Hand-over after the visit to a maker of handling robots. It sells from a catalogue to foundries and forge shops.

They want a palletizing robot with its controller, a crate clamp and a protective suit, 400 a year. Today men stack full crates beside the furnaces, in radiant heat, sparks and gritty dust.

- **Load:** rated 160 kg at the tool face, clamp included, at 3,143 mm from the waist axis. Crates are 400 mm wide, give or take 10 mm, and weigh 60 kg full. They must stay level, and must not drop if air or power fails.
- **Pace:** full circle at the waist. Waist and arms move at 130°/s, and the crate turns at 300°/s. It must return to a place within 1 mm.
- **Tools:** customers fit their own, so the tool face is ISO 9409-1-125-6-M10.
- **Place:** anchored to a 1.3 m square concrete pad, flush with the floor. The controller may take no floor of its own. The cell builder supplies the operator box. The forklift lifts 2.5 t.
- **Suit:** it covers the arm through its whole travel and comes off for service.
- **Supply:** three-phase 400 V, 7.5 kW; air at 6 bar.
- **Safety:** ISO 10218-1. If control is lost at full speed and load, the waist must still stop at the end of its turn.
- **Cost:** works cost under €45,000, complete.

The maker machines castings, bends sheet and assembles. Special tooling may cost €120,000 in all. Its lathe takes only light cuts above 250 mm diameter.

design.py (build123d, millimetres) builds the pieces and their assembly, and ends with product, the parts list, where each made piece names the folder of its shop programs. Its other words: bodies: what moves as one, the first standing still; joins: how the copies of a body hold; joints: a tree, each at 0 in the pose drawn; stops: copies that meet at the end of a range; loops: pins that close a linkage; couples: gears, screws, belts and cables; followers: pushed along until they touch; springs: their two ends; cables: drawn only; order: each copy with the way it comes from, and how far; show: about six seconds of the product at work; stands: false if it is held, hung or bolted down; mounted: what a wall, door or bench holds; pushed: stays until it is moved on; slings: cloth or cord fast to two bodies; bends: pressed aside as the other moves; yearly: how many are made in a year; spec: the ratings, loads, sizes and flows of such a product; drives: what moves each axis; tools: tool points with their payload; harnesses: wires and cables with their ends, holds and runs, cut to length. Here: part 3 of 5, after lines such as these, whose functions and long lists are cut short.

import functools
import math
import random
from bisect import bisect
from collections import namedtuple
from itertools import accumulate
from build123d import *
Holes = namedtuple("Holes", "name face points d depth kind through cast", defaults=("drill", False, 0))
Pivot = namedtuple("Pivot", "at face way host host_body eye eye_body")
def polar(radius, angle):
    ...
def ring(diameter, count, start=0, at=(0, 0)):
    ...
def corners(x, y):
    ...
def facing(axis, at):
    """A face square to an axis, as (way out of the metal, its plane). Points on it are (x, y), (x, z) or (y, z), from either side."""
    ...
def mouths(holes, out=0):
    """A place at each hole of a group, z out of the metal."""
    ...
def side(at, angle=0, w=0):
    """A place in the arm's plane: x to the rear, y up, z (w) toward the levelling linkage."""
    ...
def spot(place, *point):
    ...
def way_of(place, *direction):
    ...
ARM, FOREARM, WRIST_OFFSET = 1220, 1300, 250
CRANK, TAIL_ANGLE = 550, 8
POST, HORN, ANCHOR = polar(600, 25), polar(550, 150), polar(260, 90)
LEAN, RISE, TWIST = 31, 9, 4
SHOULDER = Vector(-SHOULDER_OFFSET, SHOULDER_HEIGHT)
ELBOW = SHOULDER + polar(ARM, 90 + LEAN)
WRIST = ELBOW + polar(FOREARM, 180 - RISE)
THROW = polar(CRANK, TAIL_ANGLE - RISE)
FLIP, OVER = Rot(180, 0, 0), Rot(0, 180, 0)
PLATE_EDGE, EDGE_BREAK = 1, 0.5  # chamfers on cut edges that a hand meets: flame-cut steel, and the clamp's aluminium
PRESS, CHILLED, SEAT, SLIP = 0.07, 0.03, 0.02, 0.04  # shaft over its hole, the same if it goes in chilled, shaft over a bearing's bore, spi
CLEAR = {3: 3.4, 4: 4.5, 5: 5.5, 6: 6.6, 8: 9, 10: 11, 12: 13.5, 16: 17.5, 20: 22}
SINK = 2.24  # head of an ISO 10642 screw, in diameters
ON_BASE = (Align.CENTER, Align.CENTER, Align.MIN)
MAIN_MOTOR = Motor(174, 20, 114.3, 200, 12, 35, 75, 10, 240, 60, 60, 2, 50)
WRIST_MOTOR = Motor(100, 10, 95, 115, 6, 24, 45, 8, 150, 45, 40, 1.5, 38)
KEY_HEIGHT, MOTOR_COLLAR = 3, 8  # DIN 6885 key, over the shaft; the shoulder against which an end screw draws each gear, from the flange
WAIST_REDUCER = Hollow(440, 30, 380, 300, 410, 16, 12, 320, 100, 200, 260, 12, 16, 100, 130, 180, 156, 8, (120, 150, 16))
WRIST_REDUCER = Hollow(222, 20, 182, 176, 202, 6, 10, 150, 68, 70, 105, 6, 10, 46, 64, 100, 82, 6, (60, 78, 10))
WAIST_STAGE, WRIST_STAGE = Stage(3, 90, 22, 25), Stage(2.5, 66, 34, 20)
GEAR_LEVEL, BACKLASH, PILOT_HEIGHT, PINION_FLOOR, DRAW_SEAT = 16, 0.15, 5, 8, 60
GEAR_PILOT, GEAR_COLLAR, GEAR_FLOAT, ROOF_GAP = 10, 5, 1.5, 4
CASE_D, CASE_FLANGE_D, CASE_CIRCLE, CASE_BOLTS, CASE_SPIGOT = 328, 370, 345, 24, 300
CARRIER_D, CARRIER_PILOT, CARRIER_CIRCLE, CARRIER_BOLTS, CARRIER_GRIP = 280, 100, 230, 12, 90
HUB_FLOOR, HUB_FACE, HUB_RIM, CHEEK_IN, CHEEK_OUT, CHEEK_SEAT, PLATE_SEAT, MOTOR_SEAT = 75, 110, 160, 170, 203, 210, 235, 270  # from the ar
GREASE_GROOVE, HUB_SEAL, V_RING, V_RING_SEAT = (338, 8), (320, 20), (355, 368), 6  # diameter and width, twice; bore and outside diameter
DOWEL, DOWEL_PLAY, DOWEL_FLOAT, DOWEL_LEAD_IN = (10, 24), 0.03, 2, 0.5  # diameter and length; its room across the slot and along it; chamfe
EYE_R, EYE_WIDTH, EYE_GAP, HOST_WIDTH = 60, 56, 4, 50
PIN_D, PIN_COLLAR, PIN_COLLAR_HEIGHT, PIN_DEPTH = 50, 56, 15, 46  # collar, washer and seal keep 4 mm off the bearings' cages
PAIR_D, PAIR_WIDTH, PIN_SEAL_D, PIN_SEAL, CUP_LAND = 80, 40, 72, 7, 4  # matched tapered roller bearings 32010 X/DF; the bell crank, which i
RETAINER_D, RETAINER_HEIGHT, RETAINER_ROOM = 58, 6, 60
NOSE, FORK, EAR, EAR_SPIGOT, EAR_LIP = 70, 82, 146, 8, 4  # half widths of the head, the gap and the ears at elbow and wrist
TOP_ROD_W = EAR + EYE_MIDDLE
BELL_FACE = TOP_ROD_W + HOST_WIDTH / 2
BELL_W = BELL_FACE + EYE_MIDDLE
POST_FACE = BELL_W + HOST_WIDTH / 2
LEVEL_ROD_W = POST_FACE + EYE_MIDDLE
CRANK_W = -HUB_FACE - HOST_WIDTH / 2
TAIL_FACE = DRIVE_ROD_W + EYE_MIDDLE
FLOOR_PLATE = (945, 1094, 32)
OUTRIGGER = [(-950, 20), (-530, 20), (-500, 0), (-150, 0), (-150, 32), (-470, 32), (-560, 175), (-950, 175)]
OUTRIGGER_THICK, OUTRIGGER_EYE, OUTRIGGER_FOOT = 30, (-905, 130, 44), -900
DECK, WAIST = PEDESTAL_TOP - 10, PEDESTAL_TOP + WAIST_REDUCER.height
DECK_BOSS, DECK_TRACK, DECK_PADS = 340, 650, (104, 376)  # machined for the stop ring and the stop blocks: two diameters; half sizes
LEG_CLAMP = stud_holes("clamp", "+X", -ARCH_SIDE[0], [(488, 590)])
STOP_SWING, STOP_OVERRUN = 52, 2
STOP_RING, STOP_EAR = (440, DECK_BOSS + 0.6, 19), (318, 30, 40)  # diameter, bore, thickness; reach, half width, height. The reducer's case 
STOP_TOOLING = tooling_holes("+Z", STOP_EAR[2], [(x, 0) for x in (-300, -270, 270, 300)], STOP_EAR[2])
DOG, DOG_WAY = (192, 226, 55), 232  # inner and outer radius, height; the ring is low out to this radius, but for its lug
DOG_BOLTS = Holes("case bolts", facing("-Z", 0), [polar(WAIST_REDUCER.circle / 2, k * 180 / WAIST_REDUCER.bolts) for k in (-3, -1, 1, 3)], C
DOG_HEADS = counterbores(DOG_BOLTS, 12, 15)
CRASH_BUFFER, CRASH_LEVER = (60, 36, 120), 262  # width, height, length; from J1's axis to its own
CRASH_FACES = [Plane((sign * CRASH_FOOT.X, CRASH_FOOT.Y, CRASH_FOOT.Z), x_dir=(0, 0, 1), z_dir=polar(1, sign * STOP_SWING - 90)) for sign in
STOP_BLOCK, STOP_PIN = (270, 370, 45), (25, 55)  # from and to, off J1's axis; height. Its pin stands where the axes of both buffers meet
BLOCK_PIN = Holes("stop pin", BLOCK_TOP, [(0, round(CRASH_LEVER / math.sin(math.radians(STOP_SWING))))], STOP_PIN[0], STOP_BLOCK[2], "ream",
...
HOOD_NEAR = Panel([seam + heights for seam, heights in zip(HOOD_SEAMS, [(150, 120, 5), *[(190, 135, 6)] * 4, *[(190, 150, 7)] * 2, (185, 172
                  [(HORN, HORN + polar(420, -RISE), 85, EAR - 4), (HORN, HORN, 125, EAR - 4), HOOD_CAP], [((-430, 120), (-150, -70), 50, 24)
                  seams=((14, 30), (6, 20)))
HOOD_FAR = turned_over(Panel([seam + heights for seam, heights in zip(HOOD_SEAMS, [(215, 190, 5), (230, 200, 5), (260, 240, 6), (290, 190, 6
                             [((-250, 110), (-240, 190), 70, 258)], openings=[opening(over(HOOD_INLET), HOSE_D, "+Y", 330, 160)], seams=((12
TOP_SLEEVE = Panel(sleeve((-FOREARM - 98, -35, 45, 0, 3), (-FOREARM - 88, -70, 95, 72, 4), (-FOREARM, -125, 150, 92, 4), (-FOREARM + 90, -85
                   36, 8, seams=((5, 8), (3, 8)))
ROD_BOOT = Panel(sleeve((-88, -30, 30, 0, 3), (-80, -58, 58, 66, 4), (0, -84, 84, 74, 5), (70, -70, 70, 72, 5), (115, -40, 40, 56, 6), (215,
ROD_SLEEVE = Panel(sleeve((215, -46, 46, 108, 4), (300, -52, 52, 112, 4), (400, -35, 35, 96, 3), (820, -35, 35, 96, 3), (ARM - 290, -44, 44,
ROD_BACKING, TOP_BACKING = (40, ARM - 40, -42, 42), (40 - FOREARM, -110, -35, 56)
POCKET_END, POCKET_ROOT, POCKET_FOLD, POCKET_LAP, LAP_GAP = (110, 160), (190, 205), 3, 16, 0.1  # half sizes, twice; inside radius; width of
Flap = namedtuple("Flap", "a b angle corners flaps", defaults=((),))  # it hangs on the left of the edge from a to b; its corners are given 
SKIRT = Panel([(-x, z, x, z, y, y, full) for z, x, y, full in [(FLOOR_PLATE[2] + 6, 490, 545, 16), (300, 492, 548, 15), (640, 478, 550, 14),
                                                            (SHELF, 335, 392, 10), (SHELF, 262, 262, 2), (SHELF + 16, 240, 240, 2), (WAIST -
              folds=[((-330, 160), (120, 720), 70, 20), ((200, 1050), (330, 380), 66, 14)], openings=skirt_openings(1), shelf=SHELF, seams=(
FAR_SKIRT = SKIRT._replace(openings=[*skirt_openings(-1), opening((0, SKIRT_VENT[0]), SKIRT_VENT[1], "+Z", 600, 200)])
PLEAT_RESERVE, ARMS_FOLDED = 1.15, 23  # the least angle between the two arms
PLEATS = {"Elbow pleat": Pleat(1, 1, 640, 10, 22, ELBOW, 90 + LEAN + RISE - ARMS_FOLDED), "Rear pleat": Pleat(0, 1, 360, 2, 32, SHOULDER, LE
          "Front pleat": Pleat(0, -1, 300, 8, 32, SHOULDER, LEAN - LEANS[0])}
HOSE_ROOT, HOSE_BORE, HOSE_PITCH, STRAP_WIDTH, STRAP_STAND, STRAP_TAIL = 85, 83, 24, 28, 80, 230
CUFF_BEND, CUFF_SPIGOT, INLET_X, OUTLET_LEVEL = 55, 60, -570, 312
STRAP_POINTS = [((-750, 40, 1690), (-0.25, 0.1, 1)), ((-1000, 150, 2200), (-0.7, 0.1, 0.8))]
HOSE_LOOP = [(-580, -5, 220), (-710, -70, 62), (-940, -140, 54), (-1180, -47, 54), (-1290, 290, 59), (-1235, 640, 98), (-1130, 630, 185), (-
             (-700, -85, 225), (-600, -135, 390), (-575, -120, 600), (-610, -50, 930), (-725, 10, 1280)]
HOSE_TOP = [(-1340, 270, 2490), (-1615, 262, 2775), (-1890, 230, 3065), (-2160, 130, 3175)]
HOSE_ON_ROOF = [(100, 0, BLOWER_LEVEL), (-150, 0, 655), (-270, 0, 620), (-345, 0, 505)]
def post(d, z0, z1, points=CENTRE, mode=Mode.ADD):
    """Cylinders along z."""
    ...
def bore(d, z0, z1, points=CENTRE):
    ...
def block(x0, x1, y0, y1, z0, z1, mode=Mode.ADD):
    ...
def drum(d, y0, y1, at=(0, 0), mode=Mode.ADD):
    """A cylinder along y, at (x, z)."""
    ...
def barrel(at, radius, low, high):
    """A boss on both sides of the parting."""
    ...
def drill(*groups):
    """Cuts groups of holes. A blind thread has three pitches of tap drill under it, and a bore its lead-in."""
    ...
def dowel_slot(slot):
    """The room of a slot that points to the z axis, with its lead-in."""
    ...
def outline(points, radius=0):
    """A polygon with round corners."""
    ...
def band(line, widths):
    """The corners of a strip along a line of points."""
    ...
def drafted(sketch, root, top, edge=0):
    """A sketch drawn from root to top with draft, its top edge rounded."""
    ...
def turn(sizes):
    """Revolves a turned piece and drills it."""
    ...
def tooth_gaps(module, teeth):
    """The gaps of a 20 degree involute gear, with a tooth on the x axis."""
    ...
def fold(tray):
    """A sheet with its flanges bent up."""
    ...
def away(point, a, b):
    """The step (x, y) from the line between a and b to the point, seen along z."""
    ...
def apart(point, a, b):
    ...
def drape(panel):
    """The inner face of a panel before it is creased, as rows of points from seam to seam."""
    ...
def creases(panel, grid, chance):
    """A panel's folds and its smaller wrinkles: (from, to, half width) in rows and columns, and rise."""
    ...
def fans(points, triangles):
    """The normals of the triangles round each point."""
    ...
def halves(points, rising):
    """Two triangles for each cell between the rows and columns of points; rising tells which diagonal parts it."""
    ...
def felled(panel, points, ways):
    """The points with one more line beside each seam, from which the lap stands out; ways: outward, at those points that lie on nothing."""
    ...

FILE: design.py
def facets(panel, grid):
    """The creased and sewn panel: its points by (row, column), and its triangles, which look toward +z. It stays flat on its props."""
    chance, ends = random.Random(len(grid)), open_ends(grid)
    lines, points, ridges, free, rising = creases(panel, grid, chance), {(i, j): p for i, row in enumerate(grid) for j, p in enumerate(row)}, {}, [], {}
    for (i, j), p in points.items():
        if 0 < i < len(grid) - 1 and 0 < j < len(grid[0]) - 1:
            shift = Vector(chance.uniform(-0.2, 0.2), chance.uniform(-0.2, 0.2))
            for k, (a, b, *_) in enumerate(lines):
                di, dj = away((i, j), a, b)
                if di * di + dj * dj <= 0.49 * max(abs(di), abs(dj)) and all(ridges.get(near, k) == k for near in ((i, j), (i - 1, j), (i, j - 1))):
                    ridges[i, j], shift = k, Vector(-di, -dj)
            shift = Vector(shift.X * (i not in panel.seams[0]), shift.Y * (j not in panel.seams[1]))
            cell, along, across = (i + shift.X, j + shift.Y), grid[i + 1][j] - grid[i - 1][j], grid[i][j + 1] - grid[i][j - 1]
            rises = [rise * max(1 - apart(cell, a, b) / width / 1.7, 0) ** 2 for a, b, width, rise in lines]
            size = min(along.length, across.length, 2 * panel.facet) / (2 * panel.facet)
            rise = sum(rises[:len(panel.folds)]) + size * (max(rises[len(panel.folds):]) + chance.uniform(-0.5, 0.5) * panel.crumple)
            q = p + (grid[i + (1 if shift.X > 0 else -1)][j] - p) * abs(shift.X) + (grid[i][j + (1 if shift.Y > 0 else -1)] - p) * abs(shift.Y) + along.cross(across).normalized() * handed(grid) * rise
            tops = [top for a, b, radius, top in panel.props if abs(p.Z - top) < 12 and apart(q, a, b) < radius]
            points[i, j] = Vector(q.X, panel.shelf if panel.shelf and abs(p.Y - panel.shelf) < 25 else q.Y, max(tops, default=q.Z))
            free += [(i, j)] * (points[i, j] == q)
    for i, j in points:
        a, b, c, d = (i, j), (i + 1, j), (i + 1, j + 1), (i, j + 1)
        if c in points:
            first, second = ((points[p].Z + points[q].Z == 0, ridges.get(p, -1) != ridges.get(q), (points[p] - points[q]).length) for p, q in ((a, c), (b, d)))
            rising[a] = first < second
    for _ in range(SETTLING):  # the cloth settles where it is creased too sharply, or turns in flat at an open end
        normals = fans(points, halves(points, rising))
        for i, j in free:
            if min(a.dot(b) for a in normals[i, j] for b in normals[i, j]) < SHARPEST:
                points[i, j] = (points[i, j] * 12 + points[i - 1, j] + points[i + 1, j] + points[i, j - 1] + points[i, j + 1]) / 16
            for row, out in ends:
                run = points[row, j] - points[i, j]
                points[i, j] -= out * max(0.35 * run.length - run.dot(out), 0) * (abs(row - i) == 1)
    points = felled(panel, points, {k: sum(normals[k], Vector()).normalized() * handed(grid) * max(min(a.dot(b) for a in normals[k] for b in normals[k]), 0) for k in free})
    return points, [t[::handed(grid)] for t in halves(points, rising)]


def handed(grid):
    """1 if rows and columns run like x and y, else -1."""
    row, j = grid[1], len(grid[1]) // 2
    return 1 if (grid[2][j] - row[j]).cross(row[-1] - row[0]).Z > 0 else -1


def open_ends(grid):
    """(row, way out) for each end of a panel that doesn't close on the seam."""
    ends = []
    for i, inward in ((0, 1), (len(grid) - 1, len(grid) - 2)):
        middle = len(grid[i]) // 2
        out = (grid[i][-1] - grid[i][0]).cross(Vector(0, 0, 1)).normalized()
        if grid[i][middle].Z:
            ends.append((i, out * math.copysign(1, out.dot(grid[i][middle] - grid[inward][middle]))))
    return ends


def polyhedron(polygons):
    return Solid(Shell([Face(Wire.make_polygon(polygon)) for polygon in polygons]))

def cloth(panel):
    """A panel of the suit: its draped face thickened outward, less its openings."""
    grid = drape(panel)
    inner, triangles = facets(panel, grid)
    outer, ends = {}, dict(open_ends(grid))
    for k, normals in fans(inner, triangles).items():
        barred, offset = [ends.get(k[0], Vector()), Vector(0, 0, inner[k].Z == 0)], sum(normals, Vector()).normalized()
        for normal in normals * (20 if k[0] in ends or inner[k].Z == 0 or min(map(offset.dot, normals)) < 0.76 else 0):
            offset += normal * (min(max(offset.dot(normal), 0.76), 1.2) - offset.dot(normal))
            offset -= sum((way * offset.dot(way) for way in barred), Vector())
        outer[k] = inner[k] + offset * CLOTH
    edges = {(t[k - 1], t[k]) for t in triangles for k in range(3)}
    rim = [face for a, b in sorted(edges) if (b, a) not in edges for face in ([outer[b], outer[a], inner[a]], [outer[b], inner[a], inner[b]])]
    with BuildPart() as part:
        add(polyhedron([[outer[k] for k in t] for t in triangles] + [[inner[k] for k in t[::-1]] for t in triangles] + rim), clean=False)
        if panel.openings:
            rims = [Wire.make_circle(hole.d / 2) if hole.d == HOSE_D else Wire.make_polygon(ring(hole.d, 48)) for hole in panel.openings]
            add([mouths(hole)[0] * Solid.extrude(Face(edge), (0, 0, -hole.depth)) for hole, edge in zip(panel.openings, rims)], clean=False, mode=Mode.SUBTRACT)
    return part.part


def strip_face(x0, x1, y0, y1):
    return outline([(x0, y0), (x1, y0), (x1, y1), (x0, y1)], 8)


def bell_backing_face():
    grid = drape(BELL_COVER)
    with BuildSketch() as sketch:
        add(outline([row[end] + Vector(0, hem) for end, hem in ((0, -6), (-1, 6)) for row in (grid[::-1] if end else grid)]))
        with Locations((0, 0), HORN, POST):
            Circle(PAIR_D / 2, mode=Mode.SUBTRACT)
        with Locations(*BELL_COVER.openings[1].points):
            Circle(BELL_COVER.openings[1].d / 2, mode=Mode.SUBTRACT)
    return sketch.sketch


def backing(face):
    """The flat back of a link's cover."""
    with BuildPart() as part:
        extrude(face, -CLOTH)
    return part.part


def make_skirt_panel():
    return cloth(SKIRT)


def make_far_skirt_panel():
    return cloth(FAR_SKIRT)


@functools.cache
def pleat_seam(pleat):
    """The covers' edge from the near side round the apex to the far side, seen from above, and the step from leaf to leaf along the upright seam."""
    near, far = drape(ARM_NEAR)[-pleat.cut], drape(ARM_FAR)[-pleat.cut]
    apex = near[::pleat.way][-1]
    edge = [Vector(p.X, -p.Z) for p in near[::pleat.way]] + [Vector(-p.X, p.Z) for p in far[::-pleat.way][1:]]
    run = (drape(ARM_NEAR)[1][0] if pleat.way < 0 else drape((TURRET_NEAR, ARM_NEAR)[pleat.cut])[-2][-1]) - apex
    return [p for p in edge if abs(p.X - apex.X) < pleat.reach], Vector(apex.X, 0, apex.Y), Vector(run.X, 0, run.Y) * (CLOTH / abs(run.Y))


def leaf_width(pleat, point):
    """Its share of the chord by which the seam parts at a point, and two seam allowances."""
    chord = 2 * (Vector(point) - pleat.hinge).length * math.sin(math.radians(pleat.swing / 2))
    return PLEAT_RESERVE * chord / pleat.leaves + 2 * SEAM_ALLOWANCE


def pleat_face(pleat):
    """A horseshoe, whose fold is the deeper the farther it lies from the hinge."""
    edge, apex, _ = pleat_seam(pleat)
    outer = [p + (Vector(apex.X - pleat.way * max(abs(p.X - apex.X), pleat.reach / 3), 40) - p).normalized() * pleat.hem * (p.Y != 0) for p in edge][::pleat.way]
    widths = [leaf_width(pleat, (p.X, apex.Z)) for p in outer]
    inner = band(outer, [2 * width for width in widths])[len(outer):]
    return outline(outer + [q for q in inner if all((q - p).length > width - 0.5 for p, width in zip(outer, widths))])


def pleat_places(pleat):
    _, apex, step = pleat_seam(pleat)
    return [Pos(Vector(0, 0, apex.Z + CLOTH * (pleat.way < 0)) + step * k) for k in range(pleat.leaves)]


def make_elbow_pleat():
    return backing(pleat_face(PLEATS["Elbow pleat"]))


def make_rear_pleat():
    return backing(pleat_face(PLEATS["Rear pleat"]))


def make_front_pleat():
    return backing(pleat_face(PLEATS["Front pleat"]))


def make_left_turret_cover():
    return cloth(TURRET_NEAR)


def make_right_turret_cover():
    return cloth(TURRET_FAR)


def make_left_arm_cover():
    return cloth(ARM_NEAR)


def make_right_arm_cover():
    return cloth(ARM_FAR)


def make_left_elbow_cover():
    return cloth(ELBOW_NEAR)


def make_right_elbow_cover():
    return cloth(ELBOW_FAR)


def make_bell_crank_cover():
    return cloth(BELL_COVER)


def make_bell_cover_back():
    return backing(bell_backing_face())


def pocket_pattern():
    """The corners of the pocket's end, and its four walls with their laps and brims."""
    depth, outside = POCKET_DEPTH + CLOTH, POCKET_FOLD + CLOTH
    angles = [math.atan2(depth, root - end) for end, root in zip(POCKET_END, POCKET_ROOT)]
    corner = math.acos(math.cos(angles[0]) * math.cos(angles[1]))
    backs = [outside * math.tan(angle / 2) for angle in angles]  # from the sharp edge to the start of its fold

    def strip(a, b, angle):
        return Flap(a, b, math.degrees(angle), [(x, y + POCKET_LAP / 2) for x, y in corners((b - a).length / 2, POCKET_LAP / 2)])

    walls = []
    for k, inset in enumerate((outside * math.tan(corner / 2) - (CLOTH + LAP_GAP) / math.sin(corner), outside + 1)):
        slant = depth / math.sin(angles[k])
        down = Vector(POCKET_ROOT[1 - k] - POCKET_END[1 - k], slant).normalized()
        top, foot = (Vector(POCKET_END[1 - k] + (v * down.X - inset) / down.Y, v - backs[k]) for v in (backs[k], slant - CLOTH / math.sin(angles[k]) - POCKET_FOLD * math.tan(angles[k] / 2)))
        neck, heel = Vector(POCKET_END[1 - k] - 2 * outside, 0), foot - Vector(outside, 0)
        a, b = foot - down * outside, top + down * 2 * outside
        flaps = [strip(over(heel), heel, -angles[k]), *[strip(a, b, corner), strip(over(b), over(a), corner)] * (k == 0)]
        edge = [Vector(x, POCKET_END[k] - backs[k]) for x in (-neck.X, neck.X)]
        walls += [Flap(*(p.rotate(Axis.Z, 90 * k + turned) for p in edge), math.degrees(angles[k]), [neck, b, foot, *map(over, (foot, b, neck))], flaps) for turned in (-90, 90)]
    return corners(*(end - back for end, back in zip(POCKET_END, backs))), walls


def flap_root(flap):
    return Location(Plane((flap.a + flap.b) / 2, x_dir=flap.b - flap.a, z_dir=(0, 0, 1)))


def fold_cloth(place, points, flaps):
    """A flat face of cloth, and its flaps, each folded up or down."""
    extrude(place * outline(points), CLOTH)
    for flap in flaps:
        root, half, level = place * flap_root(flap), (flap.b - flap.a).length / 2, POCKET_FOLD + CLOTH if flap.angle > 0 else -POCKET_FOLD
        section = Face(Wire.make_polygon([(-half, 0, 0), (half, 0, 0), (half, 0, CLOTH), (-half, 0, CLOTH)]))
        add(root * Solid.revolve(section, abs(flap.angle), Axis((0, 0, level), (flap.angle, 0, 0))))
        fold_cloth(root * Pos(0, 0, level) * Rot(flap.angle, 0, 0) * Pos(0, 0, -level), flap.corners, flap.flaps)


def make_motor_pocket():
    with BuildPart() as part:
        fold_cloth(Pos(0, 0, POCKET_DEPTH + CLOTH) * FLIP, *pocket_pattern())
    return part.part


def make_left_forearm_sleeve():
    return cloth(FOREARM_NEAR)


def make_right_forearm_sleeve():
    return cloth(FOREARM_FAR)


def make_left_wrist_hood():
    return cloth(HOOD_NEAR)


def make_right_wrist_hood():
    return cloth(HOOD_FAR)


def make_top_rod_sleeve():
    return cloth(TOP_SLEEVE)


def make_top_sleeve_back():
    return backing(strip_face(*TOP_BACKING))


def make_rod_sleeve():
    return cloth(ROD_SLEEVE)


def make_rod_boot():
    return cloth(ROD_BOOT)


def make_rod_sleeve_back():
    return backing(strip_face(*ROD_BACKING))


@functools.cache
def strap_places():
    """Each strap is sewn to the facet nearest its point: z out of the cloth, x up along the hose."""
    places, place = [], side((0, 0)) * OVER
    for (point, up), panel in zip(STRAP_POINTS, (TURRET_FAR, ARM_FAR)):
        points, triangles = facets(panel, drape(panel))
        near = Vector(spot(place.inverse(), *point))
        a, b, c = min(([points[k] for k in t] for t in triangles), key=lambda t: ((t[0] + t[1] + t[2]) / 3 - near).length)
        out, up = (b - a).cross(c - a).normalized(), Vector(way_of(place.inverse(), *up))
        places.append(place * Location(Plane((a + b + c) / 3 + out * CLOTH, x_dir=up - out * up.dot(out), z_dir=out)))
    return places


def through_strap(k):
    place = strap_places()[k]
    return spot(place, 0, 0, STRAP_STAND), way_of(place, 1, 0, 0)


def hose(start, points, end):
    """A length of corrugated hose; start and end are (point, direction)."""
    path = Edge.make_spline([Vector(p) for p in (start[0], *points, end[0])], [Vector(start[1]), Vector(end[1])], scale=False)
    count = 2 * round(path.length / HOSE_PITCH)
    across, planes = Vector(0, 1, 0), []
    for k in range(count + 1):
        along = path.tangent_at(k / count)
        across = (across - along * across.dot(along)).normalized()
        planes.append(Plane(path.position_at(k / count), x_dir=across, z_dir=along))
    outside = [Wire.make_circle((HOSE_D, HOSE_ROOT)[k % 2] / 2, plane) for k, plane in enumerate(planes)]
    inside = [Wire.make_circle(HOSE_BORE / 2, plane) for plane in planes[::2]]
    walls = [face for rings in (outside, inside) for face in Solid.make_loft(rings, ruled=True).faces() if len(face.edges()) > 1]
    with BuildPart() as part:
        add(Solid(Shell([*walls, *(Face(outside[k], [inside[k]]) for k in (0, -1))])), clean=False)
    return part.part


def hoses():
    """From the blower to the skirt, on to the first strap, to the second, and to the wrist hood."""
    inlet, outlet = (spot(CUFFS[0]), way_of(CUFFS[0], 0, 0, -1)), (spot(CUFFS[1]), way_of(CUFFS[1]))
    feed = hose((spot(BLOWER_AT, 0, 0, BLOWER_LENGTH), way_of(BLOWER_AT)), HOSE_ON_ROOF, (spot(CUFF_MOUTH), way_of(CUFF_MOUTH)))
    return feed, hose(inlet, HOSE_LOOP, through_strap(0)), hose(through_strap(0), [], through_strap(1)), hose(through_strap(1), HOSE_TOP, outlet)


def hose_cuff():
    """An elbow that takes the hose along z and leads it into the suit along x."""
    section = Face(Wire.make_circle(HOSE_D / 2), [Wire.make_circle(HOSE_BORE / 2)])
    with BuildPart() as part:
        revolve(section, Axis((CUFF_BEND, 0, 0), (0, 1, 0)), 90)
        extrude(Pos(CUFF_BEND, 0, CUFF_BEND) * Rot(0, 90, 0) * section, CUFF_SPIGOT)
    return part.part


def hose_strap():
    with BuildPart() as part:
        block(-8, 8, -2, 2, 0, STRAP_STAND)
        with Locations(Pos(0, 0, STRAP_STAND + HOSE_D / 2) * Rot(0, 28, 0)), Locations((-STRAP_TAIL / 2, 0, 0)):
            Box(STRAP_TAIL, 22, 2)
        with Locations(Location(Plane.YZ) * Pos(0, STRAP_STAND)):
            Cylinder(HOSE_D / 2 + 3, STRAP_WIDTH)
            Cylinder(HOSE_D / 2, STRAP_WIDTH, mode=Mode.SUBTRACT)
    return part.part


def lead_tie():
    """A strap round the top rod's sleeve and the test lead; z = 0 is the sleeve's back."""
    loop = outline([(-38, 0), (59, 0), (72, 55), (30, 80), (-14, 80), (-50, 55)], 3)
    with BuildPart() as part:
        extrude(Plane.YZ * Face(loop.wire().offset_2d(1.5), [loop.wire()]), 7, both=True)
    return part.part


# ================================================================ turned, cut and folded pieces
def make_pivot_pin():
    with BuildPart() as part:
        turn(PIVOT_PIN)
    return part.part


def make_end_washer():
    with BuildPart() as part:
        turn(END_WASHER)
    return part.part


def make_pivot_cap():
    with BuildPart() as part:
        turn(PIVOT_CAP)
    return part.part


def make_wrist_cap():
    with BuildPart() as part:
        turn(WRIST_CAP)
    return part.part


def make_elbow_cap():
    with BuildPart() as part:
        turn(ELBOW_CAP)
    return part.part


def make_bearing_spacer():
    with BuildPart() as part:
        turn(SPACER)
    return part.part


def make_elbow_shaft():
    with BuildPart() as part:
        turn(ELBOW_SHAFT)
    return part.part


def make_wrist_shaft():
    with BuildPart() as part:
        turn(WRIST_SHAFT)
    return part.part


def make_tool_flange():
    with BuildPart() as part:
        turn(TOOL_FLANGE)
        add(dowel_slot(FLANGE_SLOT), mode=Mode.SUBTRACT)
    return part.part


def make_centring_ring():
    with BuildPart() as part:
        turn(CENTRING_RING)
    return part.part


def make_balancer_head():
    with BuildPart() as part:
        turn(BALANCER_HEAD)
    return part.part


def make_balancer_gland():
    with BuildPart() as part:
        turn(BALANCER_GLAND)
    return part.part


def make_balancer_piston():
    with BuildPart() as part:
        turn(BALANCER_PISTON)
    return part.part


def make_balancer_rod():
    with BuildPart() as part:
        turn(BALANCER_ROD)
    return part.part


def bent_jaw():
    with BuildPart() as part:
        fold(JAW)
    return part.part


def cut_faces(jaw):
    """The rim of the bent blank: all flat faces but the two sides of the plate and of each gusset."""
    return jaw.faces().filter_by(GeomType.PLANE).sort_by(SortBy.AREA)[:-6]


def gusset_roots(jaw):
    """The inside corners of the two reliefs."""
    head = JAW_HEIGHT / 2 - PROFILE
    return jaw.edges().filter_by(Axis.Z).filter_by_position(Axis.X, head - 1, head + 1).group_by(Axis.Z)[0]


def make_jaw_plate():
    with BuildPart() as part:
        add(bent_jaw())
        chamfer([edge for face in cut_faces(part.part) for edge in face.edges() if edge not in gusset_roots(part.part)], EDGE_BREAK)
    return part.part


def make_slide_cheek():
    with BuildPart() as part:
        fold(SLIDE_CHEEK)
    return part.part


def make_cable_bracket():
    with BuildPart() as part:
        fold(BRACKET)
    return part.part


def make_blower_stand():
    with BuildPart() as part:
        fold(STAND)
    return part.part


def make_cabinet_chassis():
    with BuildPart() as part:
        fold(CHASSIS)
    return part.part


def make_cabinet_hood():
    with BuildPart() as part:
        fold(HOOD)
    return part.part


def make_cabinet_back():
    with BuildPart() as part:
        fold(BACK_PANEL)
    return part.part


def make_cabinet_frame():
    with BuildPart() as part:
        fold(FRONT_FRAME)
    return part.part


def make_vent_cover():
    with BuildPart() as part:
        fold(VENT_COVER)
    return part.part


def make_cabinet_door():
    with BuildPart() as part:
        fold(DOOR)
    return part.part


def wheel(stage, reducer):
    with BuildPart() as part:
        turn(wheel_blank(stage, reducer))
        extrude(tooth_gaps(stage.module, stage.wheel), 40, dir=(0, 0, 1), mode=Mode.SUBTRACT)
    return part.part


def pinion(stage, motor, seat):
    with BuildPart() as part:
        turn(pinion_blank(stage, motor, seat))
        block(0, motor.shaft / 2 + KEY_HEIGHT + 0.3, -motor.key / 2, motor.key / 2, 0, seat, Mode.SUBTRACT)  # keyway, DIN 6885
        extrude(tooth_gaps(stage.module, stage.pinion), 40, dir=(0, 0, 1), mode=Mode.SUBTRACT)
    return part.part


def cable_tube(reducer, top):
    with BuildPart() as part:
        turn(tube_sizes(reducer, top))
    return part.part


def profile_section():
    """The outline and the hollows of the slotted profile."""
    half, lip, floor = PROFILE / 2, PROFILE / 2 - SLOT_LIP, PROFILE / 2 - SLOT_FLOOR
    slot = [(half, SLOT / 2), (lip, SLOT / 2), (lip, SLOT_ROOM / 2), (floor + 5, SLOT_ROOM / 2), (floor, SLOT / 2)]
    quarter = [(half, 2 - half), *((x, -y) for x, y in slot), *slot[::-1], (half, half - 2)]
    edge = [Vector(p).rotate(Axis.Z, 90 * k) for k in range(4) for p in quarter]
    return edge, [ring(10, 8), *(ring(10, 4, 45, at) for at in corners(17.5, 17.5))]


def profile(length, holes=()):
    edge, hollows = profile_section()
    with BuildPart() as part:
        extrude(outline(edge), length / 2, both=True)
        for hollow in hollows:
            extrude(outline(hollow), length / 2, both=True, mode=Mode.SUBTRACT)
        chamfer(part.edges().filter_by(Plane.XY), EDGE_BREAK)
        drill(*holes)
    return part.part


def make_waist_gear():
    return wheel(WAIST_STAGE, WAIST_REDUCER)


def make_wrist_gear():
    return wheel(WRIST_STAGE, WRIST_REDUCER)


def make_waist_pinion():
    return pinion(WAIST_STAGE, MAIN_MOTOR, WAIST_MOTOR_SEAT)


def make_wrist_pinion():
    return pinion(WRIST_STAGE, WRIST_MOTOR, WRIST_DECK - WRIST_FLOOR)


def make_waist_tube():
    return cable_tube(WAIST_REDUCER, DOME_TOP)


def make_wrist_tube():
    return cable_tube(WRIST_REDUCER, WRIST_DECK - WRIST_FLOOR)


def make_clamp_rail():
    return profile(RAIL_LENGTH)


def make_cross_beam():
    return profile(BEAM_LENGTH, [BEAM_BOLTS])


def make_moving_beam():
    return profile(BEAM_LENGTH)


def make_floor_plate():
    length, width, thick = FLOOR_PLATE
    with BuildPart() as part:
        extrude(outline(corners(length / 2, width / 2), 20), thick)
        chamfer(part.edges().filter_by(Plane.XY), PLATE_EDGE)
        drill(*FLOOR_HOLES)
    return part.part


def outrigger_face():
    with BuildSketch() as sketch:
        add(outline(OUTRIGGER, 8))
        with Locations(OUTRIGGER_EYE[:2]):
            Circle(OUTRIGGER_EYE[2] / 2, mode=Mode.SUBTRACT)
    return sketch.sketch


def make_outrigger():
    with BuildPart() as part:
        extrude(outrigger_face(), OUTRIGGER_THICK)
        chamfer(part.edges().filter_by(Plane.XY), PLATE_EDGE)
        drill(OUTRIGGER_HOLE)
    return part.part


def make_motor_plate():
    with BuildPart() as part:
        post(PLATE_D, 0, PLATE_RIM)
        post(PLATE_BOSS, 0, PLATE_THICK)
        drill(*PLATE_HOLES)
    return part.part


def make_balancer_tube():
    with BuildPart() as part:
        post(TUBE_D, TUBE_FROM, TUBE_TO)
        bore(TUBE_BORE, TUBE_FROM, TUBE_TO)
        drill(*TUBE_HOLES)
    return part.part


def balancer_eye_casting(stock=0):
    with BuildPart() as part:
        barrel((0, 0), EYE_R, -EYE_WIDTH / 2, EYE_WIDTH / 2 + stock)
        for sign in (1, -1):
            add(drafted(outline(band([(0, 0), (EYE_SHANK + 4, 0)], (2 * EYE_NECK, 2 * EYE_NECK)), 3), 0, sign * 23, 2))
    return part.part


def make_balancer_eye():
    with BuildPart() as part:
        add(balancer_eye_casting())
        split(bisect_by=Plane.YZ.offset(EYE_SHANK), keep=Keep.BOTTOM)
        drill(*BALANCER_EYE_HOLES)
    return part.part


def coil_spring(outer, wire, _):
    with BuildPart() as part:
        post(outer, 0, SPRING_FITTED)
        bore(outer - 2 * wire, 0, SPRING_FITTED)
    return part.part


def make_outer_spring():
    return coil_spring(*SPRINGS["Outer"])


def make_inner_spring():
    return coil_spring(*SPRINGS["Inner"])


def make_spring_guide():
    d, hole, length = SPRING_GUIDE
    with BuildPart() as part:
        post(d, 0, length)
        bore(hole, 0, length)
        drill(GUIDE_THREADS, *GUIDE_AIR)
    return part.part


def stop_ring_face():
    reach, half, _ = STOP_EAR
    with BuildSketch() as sketch:
        Circle(STOP_RING[0] / 2)
        add(outline(corners(reach, half), 3))
        fillet([v for v in sketch.vertices() if abs(v.X) < DOG_WAY], 12)
    return sketch.sketch


def make_stop_ring():
    _, half, height = STOP_EAR
    with BuildPart() as part:
        extrude(stop_ring_face(), height)
        with BuildSketch(Plane.XY.offset(STOP_RING[2])):
            Circle(DOG_WAY)
            Rectangle(2 * DOG_WAY, 2 * half, align=(Align.MIN, Align.CENTER), mode=Mode.SUBTRACT)
            Circle(DOG[0])
        extrude(amount=height, mode=Mode.SUBTRACT)
        bore(STOP_RING[1], 0, height)
        drill(STOP_TOOLING)
    return part.part

def stop_dog_face():
    """An arc, whose ends lie flat on the flanks of the ring's lug."""
    angle = STOP_SWING - STOP_OVERRUN
    apex = Vector(STOP_EAR[1] / math.sin(math.radians(angle)), 0)
    with BuildSketch() as sketch:
        Circle(DOG[1])
        Circle(DOG[0], mode=Mode.SUBTRACT)
        add(outline([apex, *(apex + polar(2 * DOG[1], sign * angle) for sign in (-1, 1))]), mode=Mode.INTERSECT)
        fillet([v for v in sketch.vertices() if abs(v.Y) > 1], 2)
    return sketch.sketch


def make_stop_dog():
    with BuildPart() as part:
        extrude(stop_dog_face(), DOG[2])
        drill(DOG_BOLTS, DOG_HEADS)
    return part.part


def make_stop_block():
    near, far, height = STOP_BLOCK
    with BuildPart() as part:
        block(-DECK_PADS[0], DECK_PADS[0], near, far, 0, height)
        for face in CRASH_FACES:
            split(bisect_by=face, keep=Keep.BOTTOM)
        drill(BLOCK_PIN, BLOCK_BOLTS, BLOCK_HEADS, *BLOCK_STUDS)
    return part.part


def make_pin_retainer():
    with BuildPart() as part:
        post(RETAINER_D, 0, RETAINER_HEIGHT)
        drill(RETAINER_HOLE)
    return part.part


def adapter_face():
    with BuildSketch() as sketch:
        add(strip_face(*ADAPTER))
        Circle(ADAPTER_HOLES[-1].cast / 2, mode=Mode.SUBTRACT)
    return sketch.sketch


def clamp_plate(face, holes):
    with BuildPart() as part:
        extrude(face, -PLATE)
        drill(*holes)
    return part.part


def make_adapter_plate():
    with BuildPart() as part:
        extrude(strip_face(*ADAPTER), -PLATE)
        chamfer(part.edges().filter_by(Plane.XY), EDGE_BREAK)
        drill(*ADAPTER_HOLES)
    return part.part


def make_carriage_plate():
    return clamp_plate(strip_face(*CARRIAGE_PLATE[0]), CARRIAGE_PLATE[1:])


def make_cylinder_plate():
    return clamp_plate(strip_face(*CYLINDER_PLATE[0]), CYLINDER_PLATE[1:])


def make_rod_lug():
    return clamp_plate(strip_face(*ROD_LUG[0]), ROD_LUG[1:])


def make_stop_board():
    with BuildPart() as part:
        Box(*BOARD, align=ON_BASE)
        bore(3.2, 0, BOARD[2], BOARD_HOLES)
    return part.part


# ================================================================ bought parts
def hexagon(flats, z0, z1, mode=Mode.ADD):
    extrude(Pos(0, 0, z0) * outline(ring(flats / math.cos(math.pi / 6), 6)), z1 - z0, mode=mode)


def cap_screw(d, length):
    """ISO 4762."""
    with BuildPart() as part:
        post(d, -length, 0)
        post({3: 5.5, 5: 8.5, 6: 10, 8: 13, 10: 16}.get(d, 1.5 * d), 0, d)
        hexagon(0.82 * d, 0.45 * d, d, Mode.SUBTRACT)
    return part.part


def hex_bolt(d, length):
    """ISO 4017."""
    with BuildPart() as part:
        post(d, -length, 0)
        hexagon(1.5 * d, 0, 0.625 * d)
    return part.part


def sunk_screw(d, length):
    """ISO 10642."""
    with BuildPart() as part:
        revolve(Plane.XZ * outline([(0, 0), (SINK * d / 2, 0), (d / 2, d / 2 - SINK * d / 2), (d / 2, -length), (0, -length)]), Axis.Z)
        hexagon(round(0.63 * d), -0.42 * d, 0, Mode.SUBTRACT)
    return part.part


def stepped(*steps, hole=0):
    """A round standard part from its steps (diameter, from, to)."""
    with BuildPart() as part:
        for step in steps:
            post(*step)
        if hole:
            bore(hole, steps[0][1], steps[-1][2])
    return part.part


def o_ring(inner, cord):
    with BuildPart() as part:
        Torus((inner + cord) / 2, cord / 2)
    return part.part


def v_ring():
    """As fitted: it grips its seat at z = 0, and its lip lies on the face across the slot."""
    root, tip, slot = V_RING[0] / 2, V_RING[1] / 2, HUB_FLOOR + ARM_HUB_BACK
    with BuildPart() as part:
        revolve(Plane.XZ * outline([(root, 0), (tip, 0), (tip, 3.5), (root + 2, 3.5), (tip, slot - 1), (tip, slot + 0.2), (tip - 1, slot + 0.2), (root, 4.5)]), Axis.Z)
    return part.part


def bearing(inner, outer, width, *walls):
    """Inner ring (with what rolls on it) and outer ring of a bearing or a pair; walls: the outer ring's thickness, at even steps across it."""
    race = [(outer / 2 - wall, width * k / (len(walls) - 1)) for k, wall in enumerate(walls)]
    rings = []
    for r, play in ((inner / 2, -0.02), (outer / 2, 0)):
        with BuildPart() as part:
            revolve(Plane.XZ * outline([(r, width), (r, 0), *((x + play, z) for x, z in race)]), Axis.Z)
        rings.append(part.part)
    return rings


def ball_bearing(inner, outer, width):
    land = (outer - inner) / 7
    return bearing(inner, outer, width, land, land, land / 2, land, land)


def motor_sockets(motor):
    """The mouths of the power and the encoder socket."""
    return (motor.side / 2 + 18, 0, motor.stator - 35), (motor.side / 2 + 6, -motor.side / 7, motor.stator + motor.brake + 13)


def servo(motor):
    """Stator in its housing, rotor with shaft and key, brake, and encoder under its cap. The flange's face is z = 0."""
    octagon = outline(ring(motor.side / math.cos(math.pi / 8), 8, 22.5), 4)
    back, top, rotor_d = motor.stator + motor.brake, motor.stator + motor.brake + motor.encoder, round(0.58 * motor.side)
    power, signal = motor_sockets(motor)
    with BuildPart() as stator:
        extrude(outline(corners(motor.side / 2, motor.side / 2), motor.screw), motor.flange)
        extrude(octagon, motor.stator)
        post(motor.pilot - SLIP, -3, 0)
        with Locations((power[0] / 2, 0, power[2])):
            Box(power[0], motor.socket, motor.socket)
        bore(rotor_d + 2, 30, motor.stator - 20)
        bore(motor.shaft + 0.08, -3, motor.stator)
        bore(CLEAR[motor.screw], 0, motor.flange, ring(motor.circle, 4, 45))
    with BuildPart() as rotor:
        post(motor.shaft - SEAT, -motor.shaft_length, back - 5)
        post(rotor_d, 30.1, motor.stator - 20.1)
        block(0, motor.shaft / 2 + KEY_HEIGHT, -motor.key / 2, motor.key / 2, 1 - motor.shaft_length, -MOTOR_COLLAR - 4)
        post(motor.shaft + 6, -MOTOR_COLLAR, -4)
        bore(8, -motor.shaft_length, 20 - motor.shaft_length)
    with BuildPart() as brake:
        extrude(Pos(0, 0, motor.stator) * octagon, motor.brake)
        chamfer(brake.edges().group_by(Axis.Z)[-1], 2)
        bore(motor.shaft + 1, motor.stator, back)
    with BuildPart() as encoder:
        extrude(Pos(0, 0, back) * outline(ring(0.95 * motor.side, 8, 22.5), 6), 24)
        post(0.7 * motor.side, back, top)
        fillet(encoder.edges().group_by(Axis.Z)[-1], 6)
        block(0, signal[0], signal[1] - 10, signal[1] + 10, signal[2] - 10, signal[2] + 10)
    return stator.part, rotor.part, brake.part, encoder.part


def seal_groove(inner, cord, face):
    revolve(Plane.XZ * outline([(inner / 2 - 0.1 * cord, face), (inner / 2 + 1.3 * cord, face), (inner / 2 + 1.3 * cord, face - 0.8 * cord), (inner / 2 - 0.1 * cord, face - 0.8 * cord)]), Axis.Z, mode=Mode.SUBTRACT)


def hollow_reducer(r):
    """Pin-ring case, output carrier on its main bearings, and centre input gear. The case's mounting face is z = 0."""
    race = (r.carrier + 16, 20 - r.height, -r.flange)
    with BuildPart() as case:
        post(r.d, -r.flange, 0)
        post(r.body, 10 - r.height, 0)
        post(r.spigot - 2 * SLIP, 0, PILOT_HEIGHT)
        bore(r.carrier + 0.06, -r.height, -8)
        bore(race[0] + 0.06, race[1] - 0.03, race[2] + 0.03)
        bore(r.spigot - 30, -8, PILOT_HEIGHT)
        bore(CLEAR[r.bolt], -r.flange, 0, ring(r.circle, r.bolts))
        seal_groove(r.spigot + 5, 3, 0)
    with BuildPart() as carrier:
        post(r.carrier, -r.height, -10)
        post(*race)
        post(r.pilot - 2 * SLIP, -r.height - PILOT_HEIGHT, -r.height)
        bore(r.tube, -r.height - PILOT_HEIGHT, 0)
        bore(r.sleeve + 0.06, -r.height / 2, 0)
        bore(r.sleeve + 16.06, -28.03, -17.97)
        bore(r.out_bolt, -r.height, 2.2 * r.out_bolt - r.height, ring(r.out_circle, r.out_bolts))
        bore(DOWEL[0], -r.height, DOWEL[1] / 2 - r.height, [polar(r.out_circle / 2, 180 / r.out_bolts)])
    with BuildPart() as gear:
        post(r.sleeve - SLIP, 0.1 - r.height / 2, GEAR_LEVEL + GEAR_PILOT)
        post(r.sleeve + 16, -28, -18)
        post(r.hub, 0, GEAR_LEVEL)
        bore(r.tube + 4, -r.height, r.height)
        bore(r.gear_screw, 0, GEAR_LEVEL, ring(r.gear_circle, 6))
    return case.part, carrier.part, gear.part


def shoulder_reducer():
    """Pin-ring case, output carrier on its main bearings, and input gear. The output face is z = 0."""
    seat, back, shaft_end = CHEEK_SEAT - HUB_FACE, PLATE_SEAT - HUB_FACE, MOTOR_SEAT - HUB_FACE - MAIN_MOTOR.shaft_length
    with BuildPart() as case:
        post(CASE_D - 2 * SLIP, 15, seat)
        post(CASE_FLANGE_D, seat, back)
        post(CASE_SPIGOT - 2 * SLIP, back, back + PILOT_HEIGHT - 1)
        bore(CARRIER_D + 0.06, 0, 2 * back)
        bore(CARRIER_D + 20.06, 29.97, seat + 0.03)
        bore(CLEAR[12], seat, back, RING_BOLTS.points)
        seal_groove(CASE_SPIGOT + 10, 3, back)
    with BuildPart() as carrier:
        post(CARRIER_D, 0, CARRIER_GRIP + 20)
        post(CARRIER_D + 20, 30, seat)
        post(CARRIER_PILOT - SLIP, -8, 0)
        bore(60.06, 40, back)
        bore(CLEAR[16], 0, back, ring(CARRIER_CIRCLE, CARRIER_BOLTS))
        bore(26, CARRIER_GRIP, back, ring(CARRIER_CIRCLE, CARRIER_BOLTS))
    with BuildPart() as gear:
        post(60, 40.1, back - 5)
        bore(MAIN_MOTOR.shaft, shaft_end, back)
        bore(CLEAR[8], 0, back)
        bore(15, 0, DRAW_SEAT)
        block(0, MAIN_MOTOR.shaft / 2 + KEY_HEIGHT + 0.3, -MAIN_MOTOR.key / 2, MAIN_MOTOR.key / 2, shaft_end, back, Mode.SUBTRACT)
    return case.part, carrier.part, gear.part


def breather():
    with BuildPart() as part:
        post(BREATHER.d, -10, 12)
        hexagon(19, 0, 6)
        bore(10, -10, 12)
    return part.part


def crash_buffer():
    width, height, length = CRASH_BUFFER
    with BuildPart() as part:
        extrude(outline(corners(height / 2, width / 2), 4), length)
        chamfer(part.edges().group_by(Axis.Z)[-1], 2)
        post(10, -13, 0)
    return part.part


def cable_clamp(height, inner, stud):
    """A rubber-lined clamp on an M8 stud, or tapped M8; the cable runs along x."""
    with BuildPart() as part:
        post(16, 0, height)
        with Locations(Location(Plane.YZ) * Pos(0, height)):
            Cylinder(inner / 2 + 4, 20)
            Cylinder(inner / 2, 20, mode=Mode.SUBTRACT)
        post(8, -12 if stud else 18, 0, mode=Mode.ADD if stud else Mode.SUBTRACT)
    return part.part


def lock_nut(d):
    with BuildPart() as part:
        extrude(outline(ring(1.15 * (d + 7), 6)), LOCK_NUT)
        bore(d, 0, LOCK_NUT)
    return part.part


def slot_nut(d):
    """The profile's face is z = 0, and its slot runs along x."""
    with BuildPart() as part:
        block(-10, 10, -9.5, 9.5, -SLOT_LIP - 4.5, -SLOT_LIP)
        block(-10, 10, -4.9, 4.9, -SLOT_FLOOR + 2, -1)
        bore(d, -SLOT_FLOOR, 0)
    return part.part


def ball_guide():
    """Rail and carriage, hanging under z = 0 and running along x."""
    length, width, height = GUIDE

    def section(play):
        half = [(width / 2 + play, 0), (width / 2 + play, -6 - play), (width / 2 - 2.5 + play, -8 - play), (width / 2 - 2.5 + play, play - 10), (width / 2 + play, play - 12), (width / 2 + play, -height - play)]
        return Plane.YZ * outline(half + [(-y, z) for y, z in half[::-1]])

    with BuildPart() as rail:
        extrude(section(0), length / 2, both=True)
        bore(6, -height, 0, GUIDE_SCREWS)
        bore(9.5, -height, -GUIDE_SEAT, GUIDE_SCREWS)
    length, wide, high = CARRIAGE
    with BuildPart() as carriage:
        block(-length / 2, length / 2, -wide / 2, wide / 2, -high, -4.6)
        extrude(section(0.02), length, both=True, mode=Mode.SUBTRACT)
        bore(5, -high, 6 - high, CARRIAGE_SCREWS)
    return rail.part, carriage.part


def gland(name):
    """The wall's outer face is z = 0."""
    d, hole, _ = GLANDS[name]
    return stepped((d, -12, 0), (round(1.2 * d + 3), 0, 16 + d // 4), hole=hole)


def split_gland():
    with BuildPart() as part:
        add(gland("Robot"))
        for at, d in ENTRY_SEALS.values():
            bore(d + 0.4, -50, 50, [at])
    return part.part


def bow_handle():
    between, height, bar = HANDLE
    with BuildPart() as part:
        with BuildLine(Plane.XZ) as path:
            FilletPolyline((-between / 2, 0), (-between / 2, height - bar / 2), (between / 2, height - bar / 2), (between / 2, 0), radius=12)
        with BuildSketch(), Locations((-between / 2, 0)):
            Circle(bar / 2)
        sweep(path=path.wire())
        bore(5, 0, 14, ring(between, 2))
    return part.part


def blower():
    """Its flange is at z = 0, with the inlet behind it; its outlet spigot goes into the hose."""
    with BuildPart() as part:
        extrude(outline(corners(54, 54), 8), 14)
        post(104, 0, BLOWER_LENGTH)
        post(BLOWER_INLET, -75, 0)
        post(HOSE_BORE, 0, BLOWER_LENGTH + 20)
        bore(HOSE_BORE - 5, -75, BLOWER_LENGTH + 20)
        post(40, 20, 70)
        with Locations((0, 0, 45)), PolarLocations(30, 5), Locations(Rot(40, 0, 0)):
            Box(28, 2, 26)
        bore(5, 0, 14, BLOWER_SCREWS)
    return part.part


def air_cylinder():
    """Body, and piston with its rod; z runs from the rear face toward the rod's end, x upward."""
    piston = 17 + STROKE[1]
    with BuildPart() as body:
        extrude(outline(corners(CYLINDER_SIDE / 2, CYLINDER_SIDE / 2), 9), CYLINDER_LENGTH)
        for x, y in corners((CYLINDER_SIDE - GROOVE) / 2, GROOVE_AT) + corners(GROOVE_AT, (CYLINDER_SIDE - GROOVE) / 2):
            block(x - GROOVE / 2, x + GROOVE / 2, y - GROOVE / 2, y + GROOVE / 2, 8, CYLINDER_LENGTH - 8, Mode.SUBTRACT)
        for z in PORTS:
            drum(PORT_D, CYLINDER_SIDE / 2 - 6, CYLINDER_SIDE / 2, (0, z), Mode.SUBTRACT)
            drum(6, 20, CYLINDER_SIDE / 2, (0, z), Mode.SUBTRACT)
        bore(CYLINDER_BORE, piston - STROKE[1], piston + 20 - STROKE[0])
        bore(CYLINDER_ROD + 0.06, piston, CYLINDER_LENGTH)
        bore(8, 0, 16, CYLINDER_SCREWS)
    with BuildPart() as rod:
        post(CYLINDER_BORE - 0.06, piston, piston + 20)
        post(CYLINDER_ROD, piston, CYLINDER_BACK - ROD_END)
        bore(10, CYLINDER_BACK - ROD_END - 20, CYLINDER_BACK - ROD_END)
    return body.part, rod.part


def check_block():
    """In the cylinder's coordinates; its two holes run through it along y."""
    with BuildPart() as part:
        block(-CHECK_HALF, CHECK_HALF, CYLINDER_SIDE / 2, CYLINDER_SIDE / 2 + CHECK_BLOCK, PORTS[0] - 9, PORTS[1] + 9)
        for z in PORTS:
            drum(10, 0, CYLINDER_SIDE, (0, z), Mode.SUBTRACT)
    return part.part


def corner_bracket():
    """Its legs lie on z = 0 and x = 0."""
    with BuildPart() as part:
        extrude(Plane.XZ * outline([(0, 0), (PROFILE, 0), (PROFILE, BRACE_WALL), (BRACE_WALL, PROFILE), (0, PROFILE)]), BRACE_WIDTH / 2, both=True)
        block(BRACE_WALL, PROFILE, 5 - BRACE_WIDTH / 2, BRACE_WIDTH / 2 - 5, BRACE_WALL, PROFILE, Mode.SUBTRACT)
        drill(*(Holes("", facing(axis, BRACE_WALL), [at], CLEAR[8], BRACE_WALL) for axis, at in (("+Z", (PROFILE / 2, 0)), ("+X", (0, PROFILE / 2)))))
    return part.part


def lead_path(k):
    start = Vector(CYLINDER_BACK - SENSORS[k] - SENSOR_LENGTH / 2, (2 * k - 1) * GROOVE_AT, BEAM_Z + CYLINDER_SIDE / 2 + GROOVE)
    end = Vector(LEADS[k][-1]) - Vector(LEADS[k][-2])
    return Wire([Edge.make_line(start + Vector(10, 0, 0), start), Edge.make_spline([start, *map(Vector, LEADS[k])], [Vector(-1, 0, 0), end.normalized()], scale=False)])


def sensor_lead(k):
    path = lead_path(k)
    x, y, z = path.position_at(0) - Vector(10, 0, GROOVE)
    with BuildPart() as part:
        with BuildSketch(Plane(path.position_at(0), z_dir=(-1, 0, 0))):
            Circle(LEAD_D / 2)
        sweep(path=path)
        block(x + 1, x + SENSOR_LENGTH, y - GROOVE, y + GROOVE, z, z + 2 * GROOVE)
        block(x + 1, x + SENSOR_LENGTH, y - GROOVE / 2, y + GROOVE / 2, z - GROOVE, z)
    return part.part


def wall_unit(unit):
    """A bought unit on a wall of the cabinet: x across, y up, z off the wall."""
    with BuildPart() as part:
        extrude(outline(corners(unit.width / 2, unit.height / 2), 3), unit.depth)
        bore(5, 0, 14, unit_screws(unit))
        if unit == BREAKER:
            post(42, -12, 0)
            block(-5, 5, -20, 20, -34, -12)
            drill(Holes("padlock", facing("+X", 5), [(8, -25)], 8, 10))
        if unit == BATTERY:
            post(BATTERY_CAP, -16, 0)
        if unit == FAN:
            post(unit.width - 12, -14, 0)
            bore(unit.width - 18, -10, unit.depth - 4)
            bore(52, -14, unit.depth, ring(108, 6))
            post(54, 4, unit.depth)
        if unit == AMPLIFIER:
            with Locations((0, 0, 38)), GridLocations(16, 0, 23, 1):
                Box(10, unit.height, 40, mode=Mode.SUBTRACT)  # heat sink
    return part.part


def grip_strip():
    with BuildPart() as part:
        extrude(outline(corners(STRIP[1] / 2, STRIP[0] / 2), 2), -STRIP[2])
        post(6, 0, 12, [(0, y) for y in STRIP_STUDS])
    return part.part


def nut(d, flats, height):
    """ISO 4032."""
    with BuildPart() as part:
        hexagon(flats, 0, height)
        bore(d, 0, height)
    return part.part


def sensor_plug():
    with BuildPart() as part:
        post(13, -8, 12)
        hexagon(20, 12, 36)
        post(12, 36, 48)
        bore(LEAD_D, -8, 0)
    return part.part


def transformer():
    depth, width, height = TRANSFORMER
    with BuildPart() as part:
        block(-depth / 2, depth / 2, -width / 2 - 35, width / 2 + 35, 0, 4)
        block(-35, 35, -width / 2, width / 2, 4, height)
        for k in (-1, 0, 1):
            extrude(Pos(0, 100 * k, 45) * outline(corners(depth / 2, 46), 25), height - 90)
        block(-25, 25, -120, 120, height, height + 20)
        bore(CLEAR[6], 0, 4, TRANSFORMER_FEET)
    return part.part


def valve_box():
    """In the wrist's coordinates."""
    with BuildPart() as part:
        extrude(outline([(-435, WRIST_DECK), (-358, WRIST_DECK), (-358, 140), (-435, 140)], 6), 60, both=True)
        block(-365, -338, WRIST_DECK, WRIST_DECK + 5, -42, 42)
        drill(BOX_SCREWS._replace(face=facing("+Y", WRIST_DECK + 5), d=CLEAR[6], kind="drill"))
    return part.part


# ================================================================ places
TURRET_AT, ARM_AT, FOREARM_AT, WRIST_AT = side((0, WAIST)), side(SHOULDER, 90 + LEAN), side(ELBOW, -RISE), side(WRIST)
CRANK_AT, BELL_AT = side(SHOULDER, TAIL_ANGLE - RISE, CRANK_W), side(ELBOW, 0, BELL_W)
LEVEL_ROD_AT, TOP_ROD_AT = side(POST_TOP, 90 + LEAN, LEVEL_ROD_W), side(BELL_FRONT, -RISE, TOP_ROD_W)
J1_AT, J4_AT = Pos(0, 0, WAIST), Pos(WRIST.X - WRIST_OFFSET, 0, WRIST.Y + WRIST_FLOOR)
J1_MOTOR = J1_AT * Pos(WAIST_MOTOR_AT.X, -WAIST_MOTOR_AT.Y, WAIST_MOTOR_SEAT)
J4_MOTOR = J4_AT * Pos(0, -WRIST_MOTOR_AT.Y, WRIST_DECK - WRIST_FLOOR)
J1_GEAR, J4_GEAR = J1_AT * Rot(0, 0, -WAIST_MOTOR_ANGLE), J4_AT * Rot(0, 0, 90)
WAIST_WHEEL, WRIST_WHEEL = J1_GEAR * Pos(0, 0, GEAR_LEVEL), J4_GEAR * Pos(0, 0, GEAR_LEVEL)
J1_ROTOR, J4_ROTOR = J1_MOTOR * Rot(0, 0, 180 - WAIST_MOTOR_ANGLE + 180 / WAIST_STAGE.pinion), J4_MOTOR * Rot(0, 0, 180 / WRIST_STAGE.pinion - 90)
SHOULDER_DRIVES = [side(SHOULDER, -90, HUB_FACE), side(SHOULDER, -90, -HUB_FACE) * FLIP]
CARRIERS = [side(SHOULDER, 90 + LEAN, HUB_FACE), side(SHOULDER, TAIL_ANGLE - RISE, -HUB_FACE) * FLIP]
MOTOR_PLATES = [place * Pos(0, 0, PLATE_SEAT - HUB_FACE) for place in SHOULDER_DRIVES]
MOTORS = [J1_MOTOR * Rot(0, 0, 180), *(place * Pos(0, 0, PLATE_THICK) for place in MOTOR_PLATES)]
J4_STATOR = J4_MOTOR * Rot(0, 0, 90)
PIVOTS = [Pivot(SHOULDER + THROW, -HUB_FACE, 1, "Crank-1", "crank", "Drive rod-1", "drive rod"), Pivot(ELBOW + THROW, TAIL_FACE, -1, "Forearm-1", "forearm", "Drive rod-1", "drive rod"),
          Pivot(POST_TOP, POST_FACE, 1, "Turret-1", "turret", "Levelling rod-1", "levelling rod"), Pivot(BELL_REAR, POST_FACE, 1, "Bell crank-1", "bell crank", "Levelling rod-1", "levelling rod"),
          Pivot(BELL_FRONT, BELL_FACE, 1, "Top rod-1", "top rod", "Bell crank-1", "bell crank"), Pivot(WRIST + HORN, EAR, 1, "Wrist housing-1", "wrist", "Top rod-1", "top rod"),
          Pivot(SHOULDER + ANCHOR, -POST_FACE, -1, "Turret-1", "turret", "Balancer eye-2", "balancer rod"),
          Pivot(ELBOW, -POST_FACE, -1, "Elbow shaft-1", "lower arm", "Balancer eye-1", "balancer"), Pivot(ELBOW, BELL_FACE, 1, "Elbow shaft-1", "lower arm", "Bell crank-1", "bell crank")]
BALANCER_ANGLE = math.degrees(math.atan2((SHOULDER + ANCHOR - ELBOW).Y, (SHOULDER + ANCHOR - ELBOW).X))
EYE_ANGLES = [90 + LEAN, 270 + LEAN, 90 + LEAN, 90 + LEAN, 0, -RISE, BALANCER_ANGLE + 180, BALANCER_ANGLE, 0]
PINS = [side(p.at, angle, p.face) * Rot(90 - 90 * p.way, 0, 0) for p, angle in zip(PIVOTS, EYE_ANGLES)]
PIN_CAPS = [place * Pos(0, 0, EYE_GAP + EYE_WIDTH) for place in PINS]
RETAINERS = [place * Pos(0, 0, -depth) * FLIP for place, depth in zip(PINS, [PIN_DEPTH + 2] + [HOST_WIDTH] * 6)]
PINIONS = [J1_ROTOR * Pos(0, 0, GEAR_LEVEL - WAIST_MOTOR_SEAT), J4_ROTOR * Pos(0, 0, GEAR_LEVEL + WRIST_FLOOR - WRIST_DECK)]
EARS = [FOREARM_AT, FOREARM_AT * FLIP, WRIST_AT, WRIST_AT * FLIP]
BALANCER_AT = side(ELBOW, BALANCER_ANGLE, -LEVEL_ROD_W) * Rot(0, 90, 0)
LIDS = [BALANCER_AT * Pos(0, 0, TUBE_FROM) * FLIP, BALANCER_AT * Pos(0, 0, TUBE_TO)]
FLANGE_AT = J4_AT * Rot(0, 0, TWIST)
TOOL = FLANGE_AT * Pos(0, 0, -WRIST_REDUCER.height - FLANGE_HEIGHT)
BEAMS = [TOOL * Pos(x, 0, BEAM_Z - drop) * Rot(90, 0, 0) for x, drop in ((FIXED_X, 0), (MIDDLE_X, 0), (MOVING_X, DROP))]
JAWS = [TOOL * Location(Plane((x - sign * (PROFILE / 2 + JAW_THICK), 0, BEAM_Z + (PROFILE - JAW_HEIGHT) / 2 - drop), x_dir=(0, 0, 1), z_dir=(sign, 0, 0))) for x, sign, drop in ((FIXED_X, 1, 0), (MOVING_X, -1, DROP))]
STRIPS = [jaw * Pos(level - JAW_HEIGHT / 2, 0) for jaw in JAWS for level in STRIP_LEVELS]
JAW_BOLTS = [jaw * Pos((JAW_HEIGHT - PROFILE) / 2, y) * Rot(180, 0, 90) for jaw in JAWS for y in JAW_SCREWS + LUG_SCREWS]
GUIDES, CARRIAGES, SLIDES = ([TOOL * Pos(x, y, RAIL_Z - PROFILE / 2 - z) for y in (-RAIL_Y, RAIL_Y)] for x, z in ((GUIDE_X, 0), (MOVING_X + CARRIAGE_X, 0), (MOVING_X, CARRIAGE[2])))
CYLINDER_AT, LUG_AT = (TOOL * Location(Plane((x, 0, BEAM_Z), x_dir=(0, 0, 1), z_dir=(-1, 0, 0))) for x in (CYLINDER_BACK, ROD_END - PLATE))
PLATE_BOLTS = [TOOL * place for place in mouths(ADAPTER_SCREWS)] + [plate * place * Rot(0, 0, 90) for plate, sizes in zip([CYLINDER_AT, *SLIDES], [CYLINDER_PLATE, CARRIAGE_PLATE, CARRIAGE_PLATE]) for place in mouths(sizes[1])]
RAIL_BOLTS = [beam * place for beam in BEAMS[:2] for place in mouths(BEAM_BOLTS)]
BRACES = [TOOL * Pos(x, y, RAIL_Z - PROFILE / 2) * OVER for x in (FIXED_X - PROFILE / 2 - JAW_THICK, MIDDLE_X - PROFILE / 2) for y in (-RAIL_Y, RAIL_Y)]
BRACE_BOLTS = [brace * Pos(PROFILE / 2, 0, BRACE_WALL) for brace in BRACES] + [brace * Location(Plane.YZ) * Pos(0, PROFILE / 2, BRACE_WALL) for brace in BRACES[2:]]
SLOT_NUTS = [place * Pos(0, 0, -grip) for places, grip in ((RAIL_BOLTS, PROFILE), (PLATE_BOLTS, PLATE), (JAW_BOLTS, JAW_THICK), (BRACE_BOLTS, BRACE_WALL)) for place in places]
SLIDE_CHEEKS = [slide * Pos(CARRIAGE_X, 0) * Rot(0, 0, angle) * Pos(CARRIAGE_PLATE[0][3] - SLIDE_CHEEK.length / 2, 0) for slide in SLIDES for angle in (-90, 90)]
DOG_AT = J1_AT * Pos(0, 0, -WAIST_REDUCER.flange - DOG[2]) * Rot(0, 0, 180)
BLOCKS = [Pos(0, 0, DECK) * Rot(0, 0, angle) for angle in (0, 180)]
CRASH_BUFFERS = [place * Location(face) for place in BLOCKS for face in CRASH_FACES]
PISTON_AT = BALANCER_AT * Pos(0, 0, SPRING_FROM - PISTON)

BRACKET_AT = J1_AT * Pos(-TRUNK_CLAMP_HEIGHT - BRACKET.length / 2, 0, DOME_TOP)
TRUNK_CLAMP = J1_AT * Location(Plane((-TRUNK_CLAMP_HEIGHT, 0, DOME_TOP + TRUNK_LEVEL), x_dir=(0, 0, 1), z_dir=(1, 0, 0)))
BASE_CLAMP = mouths(LEG_CLAMP)[0] * Rot(0, 0, 90)
CLAMPS = [(body, link * mouths(holes)[k] * Rot(0, 0, turned)) for body, link, holes, k, turned in (
    ("turret", TURRET_AT, NEAR_CLAMPS, 1, 0), ("turret", TURRET_AT, FAR_CLAMPS, 0, 0), ("turret", TURRET_AT, NEAR_CLAMPS, 0, 75), ("levelling rod", LEVEL_ROD_AT, ROD_CLAMPS, 0, 0),
    ("levelling rod", LEVEL_ROD_AT, ROD_CLAMPS, 1, 0), ("bell crank", BELL_AT, BELL_CLAMPS, 0, 160), ("forearm", FOREARM_AT, FOREARM_CLAMPS[0], 0, 125),
    ("forearm", FOREARM_AT, FOREARM_CLAMPS[1], 0, 130), ("forearm", FOREARM_AT, FOREARM_CLAMPS[2], 0, 168), ("wrist", WRIST_AT, WRIST_CLAMPS, 0, 215))]
CABINET_AT = Pos(CABINET_X, 0, CABINET_FLOOR)


def inside(at):
    """On a wall's inner face: y up, z into the cabinet."""
    out, plane = facing(at.wall, float(at.wall[0] + "1") * (END_WALL if at.wall[1] == "X" else SIDE_WALL))
    return CABINET_AT * Location(Plane(plane.from_local_coords((at.along, at.z)), x_dir=out.cross(Vector(0, 0, 1)), z_dir=-out))


def outside(at, sheets=1):
    return inside(at) * Pos(0, 0, -sheets * SHEET) * FLIP
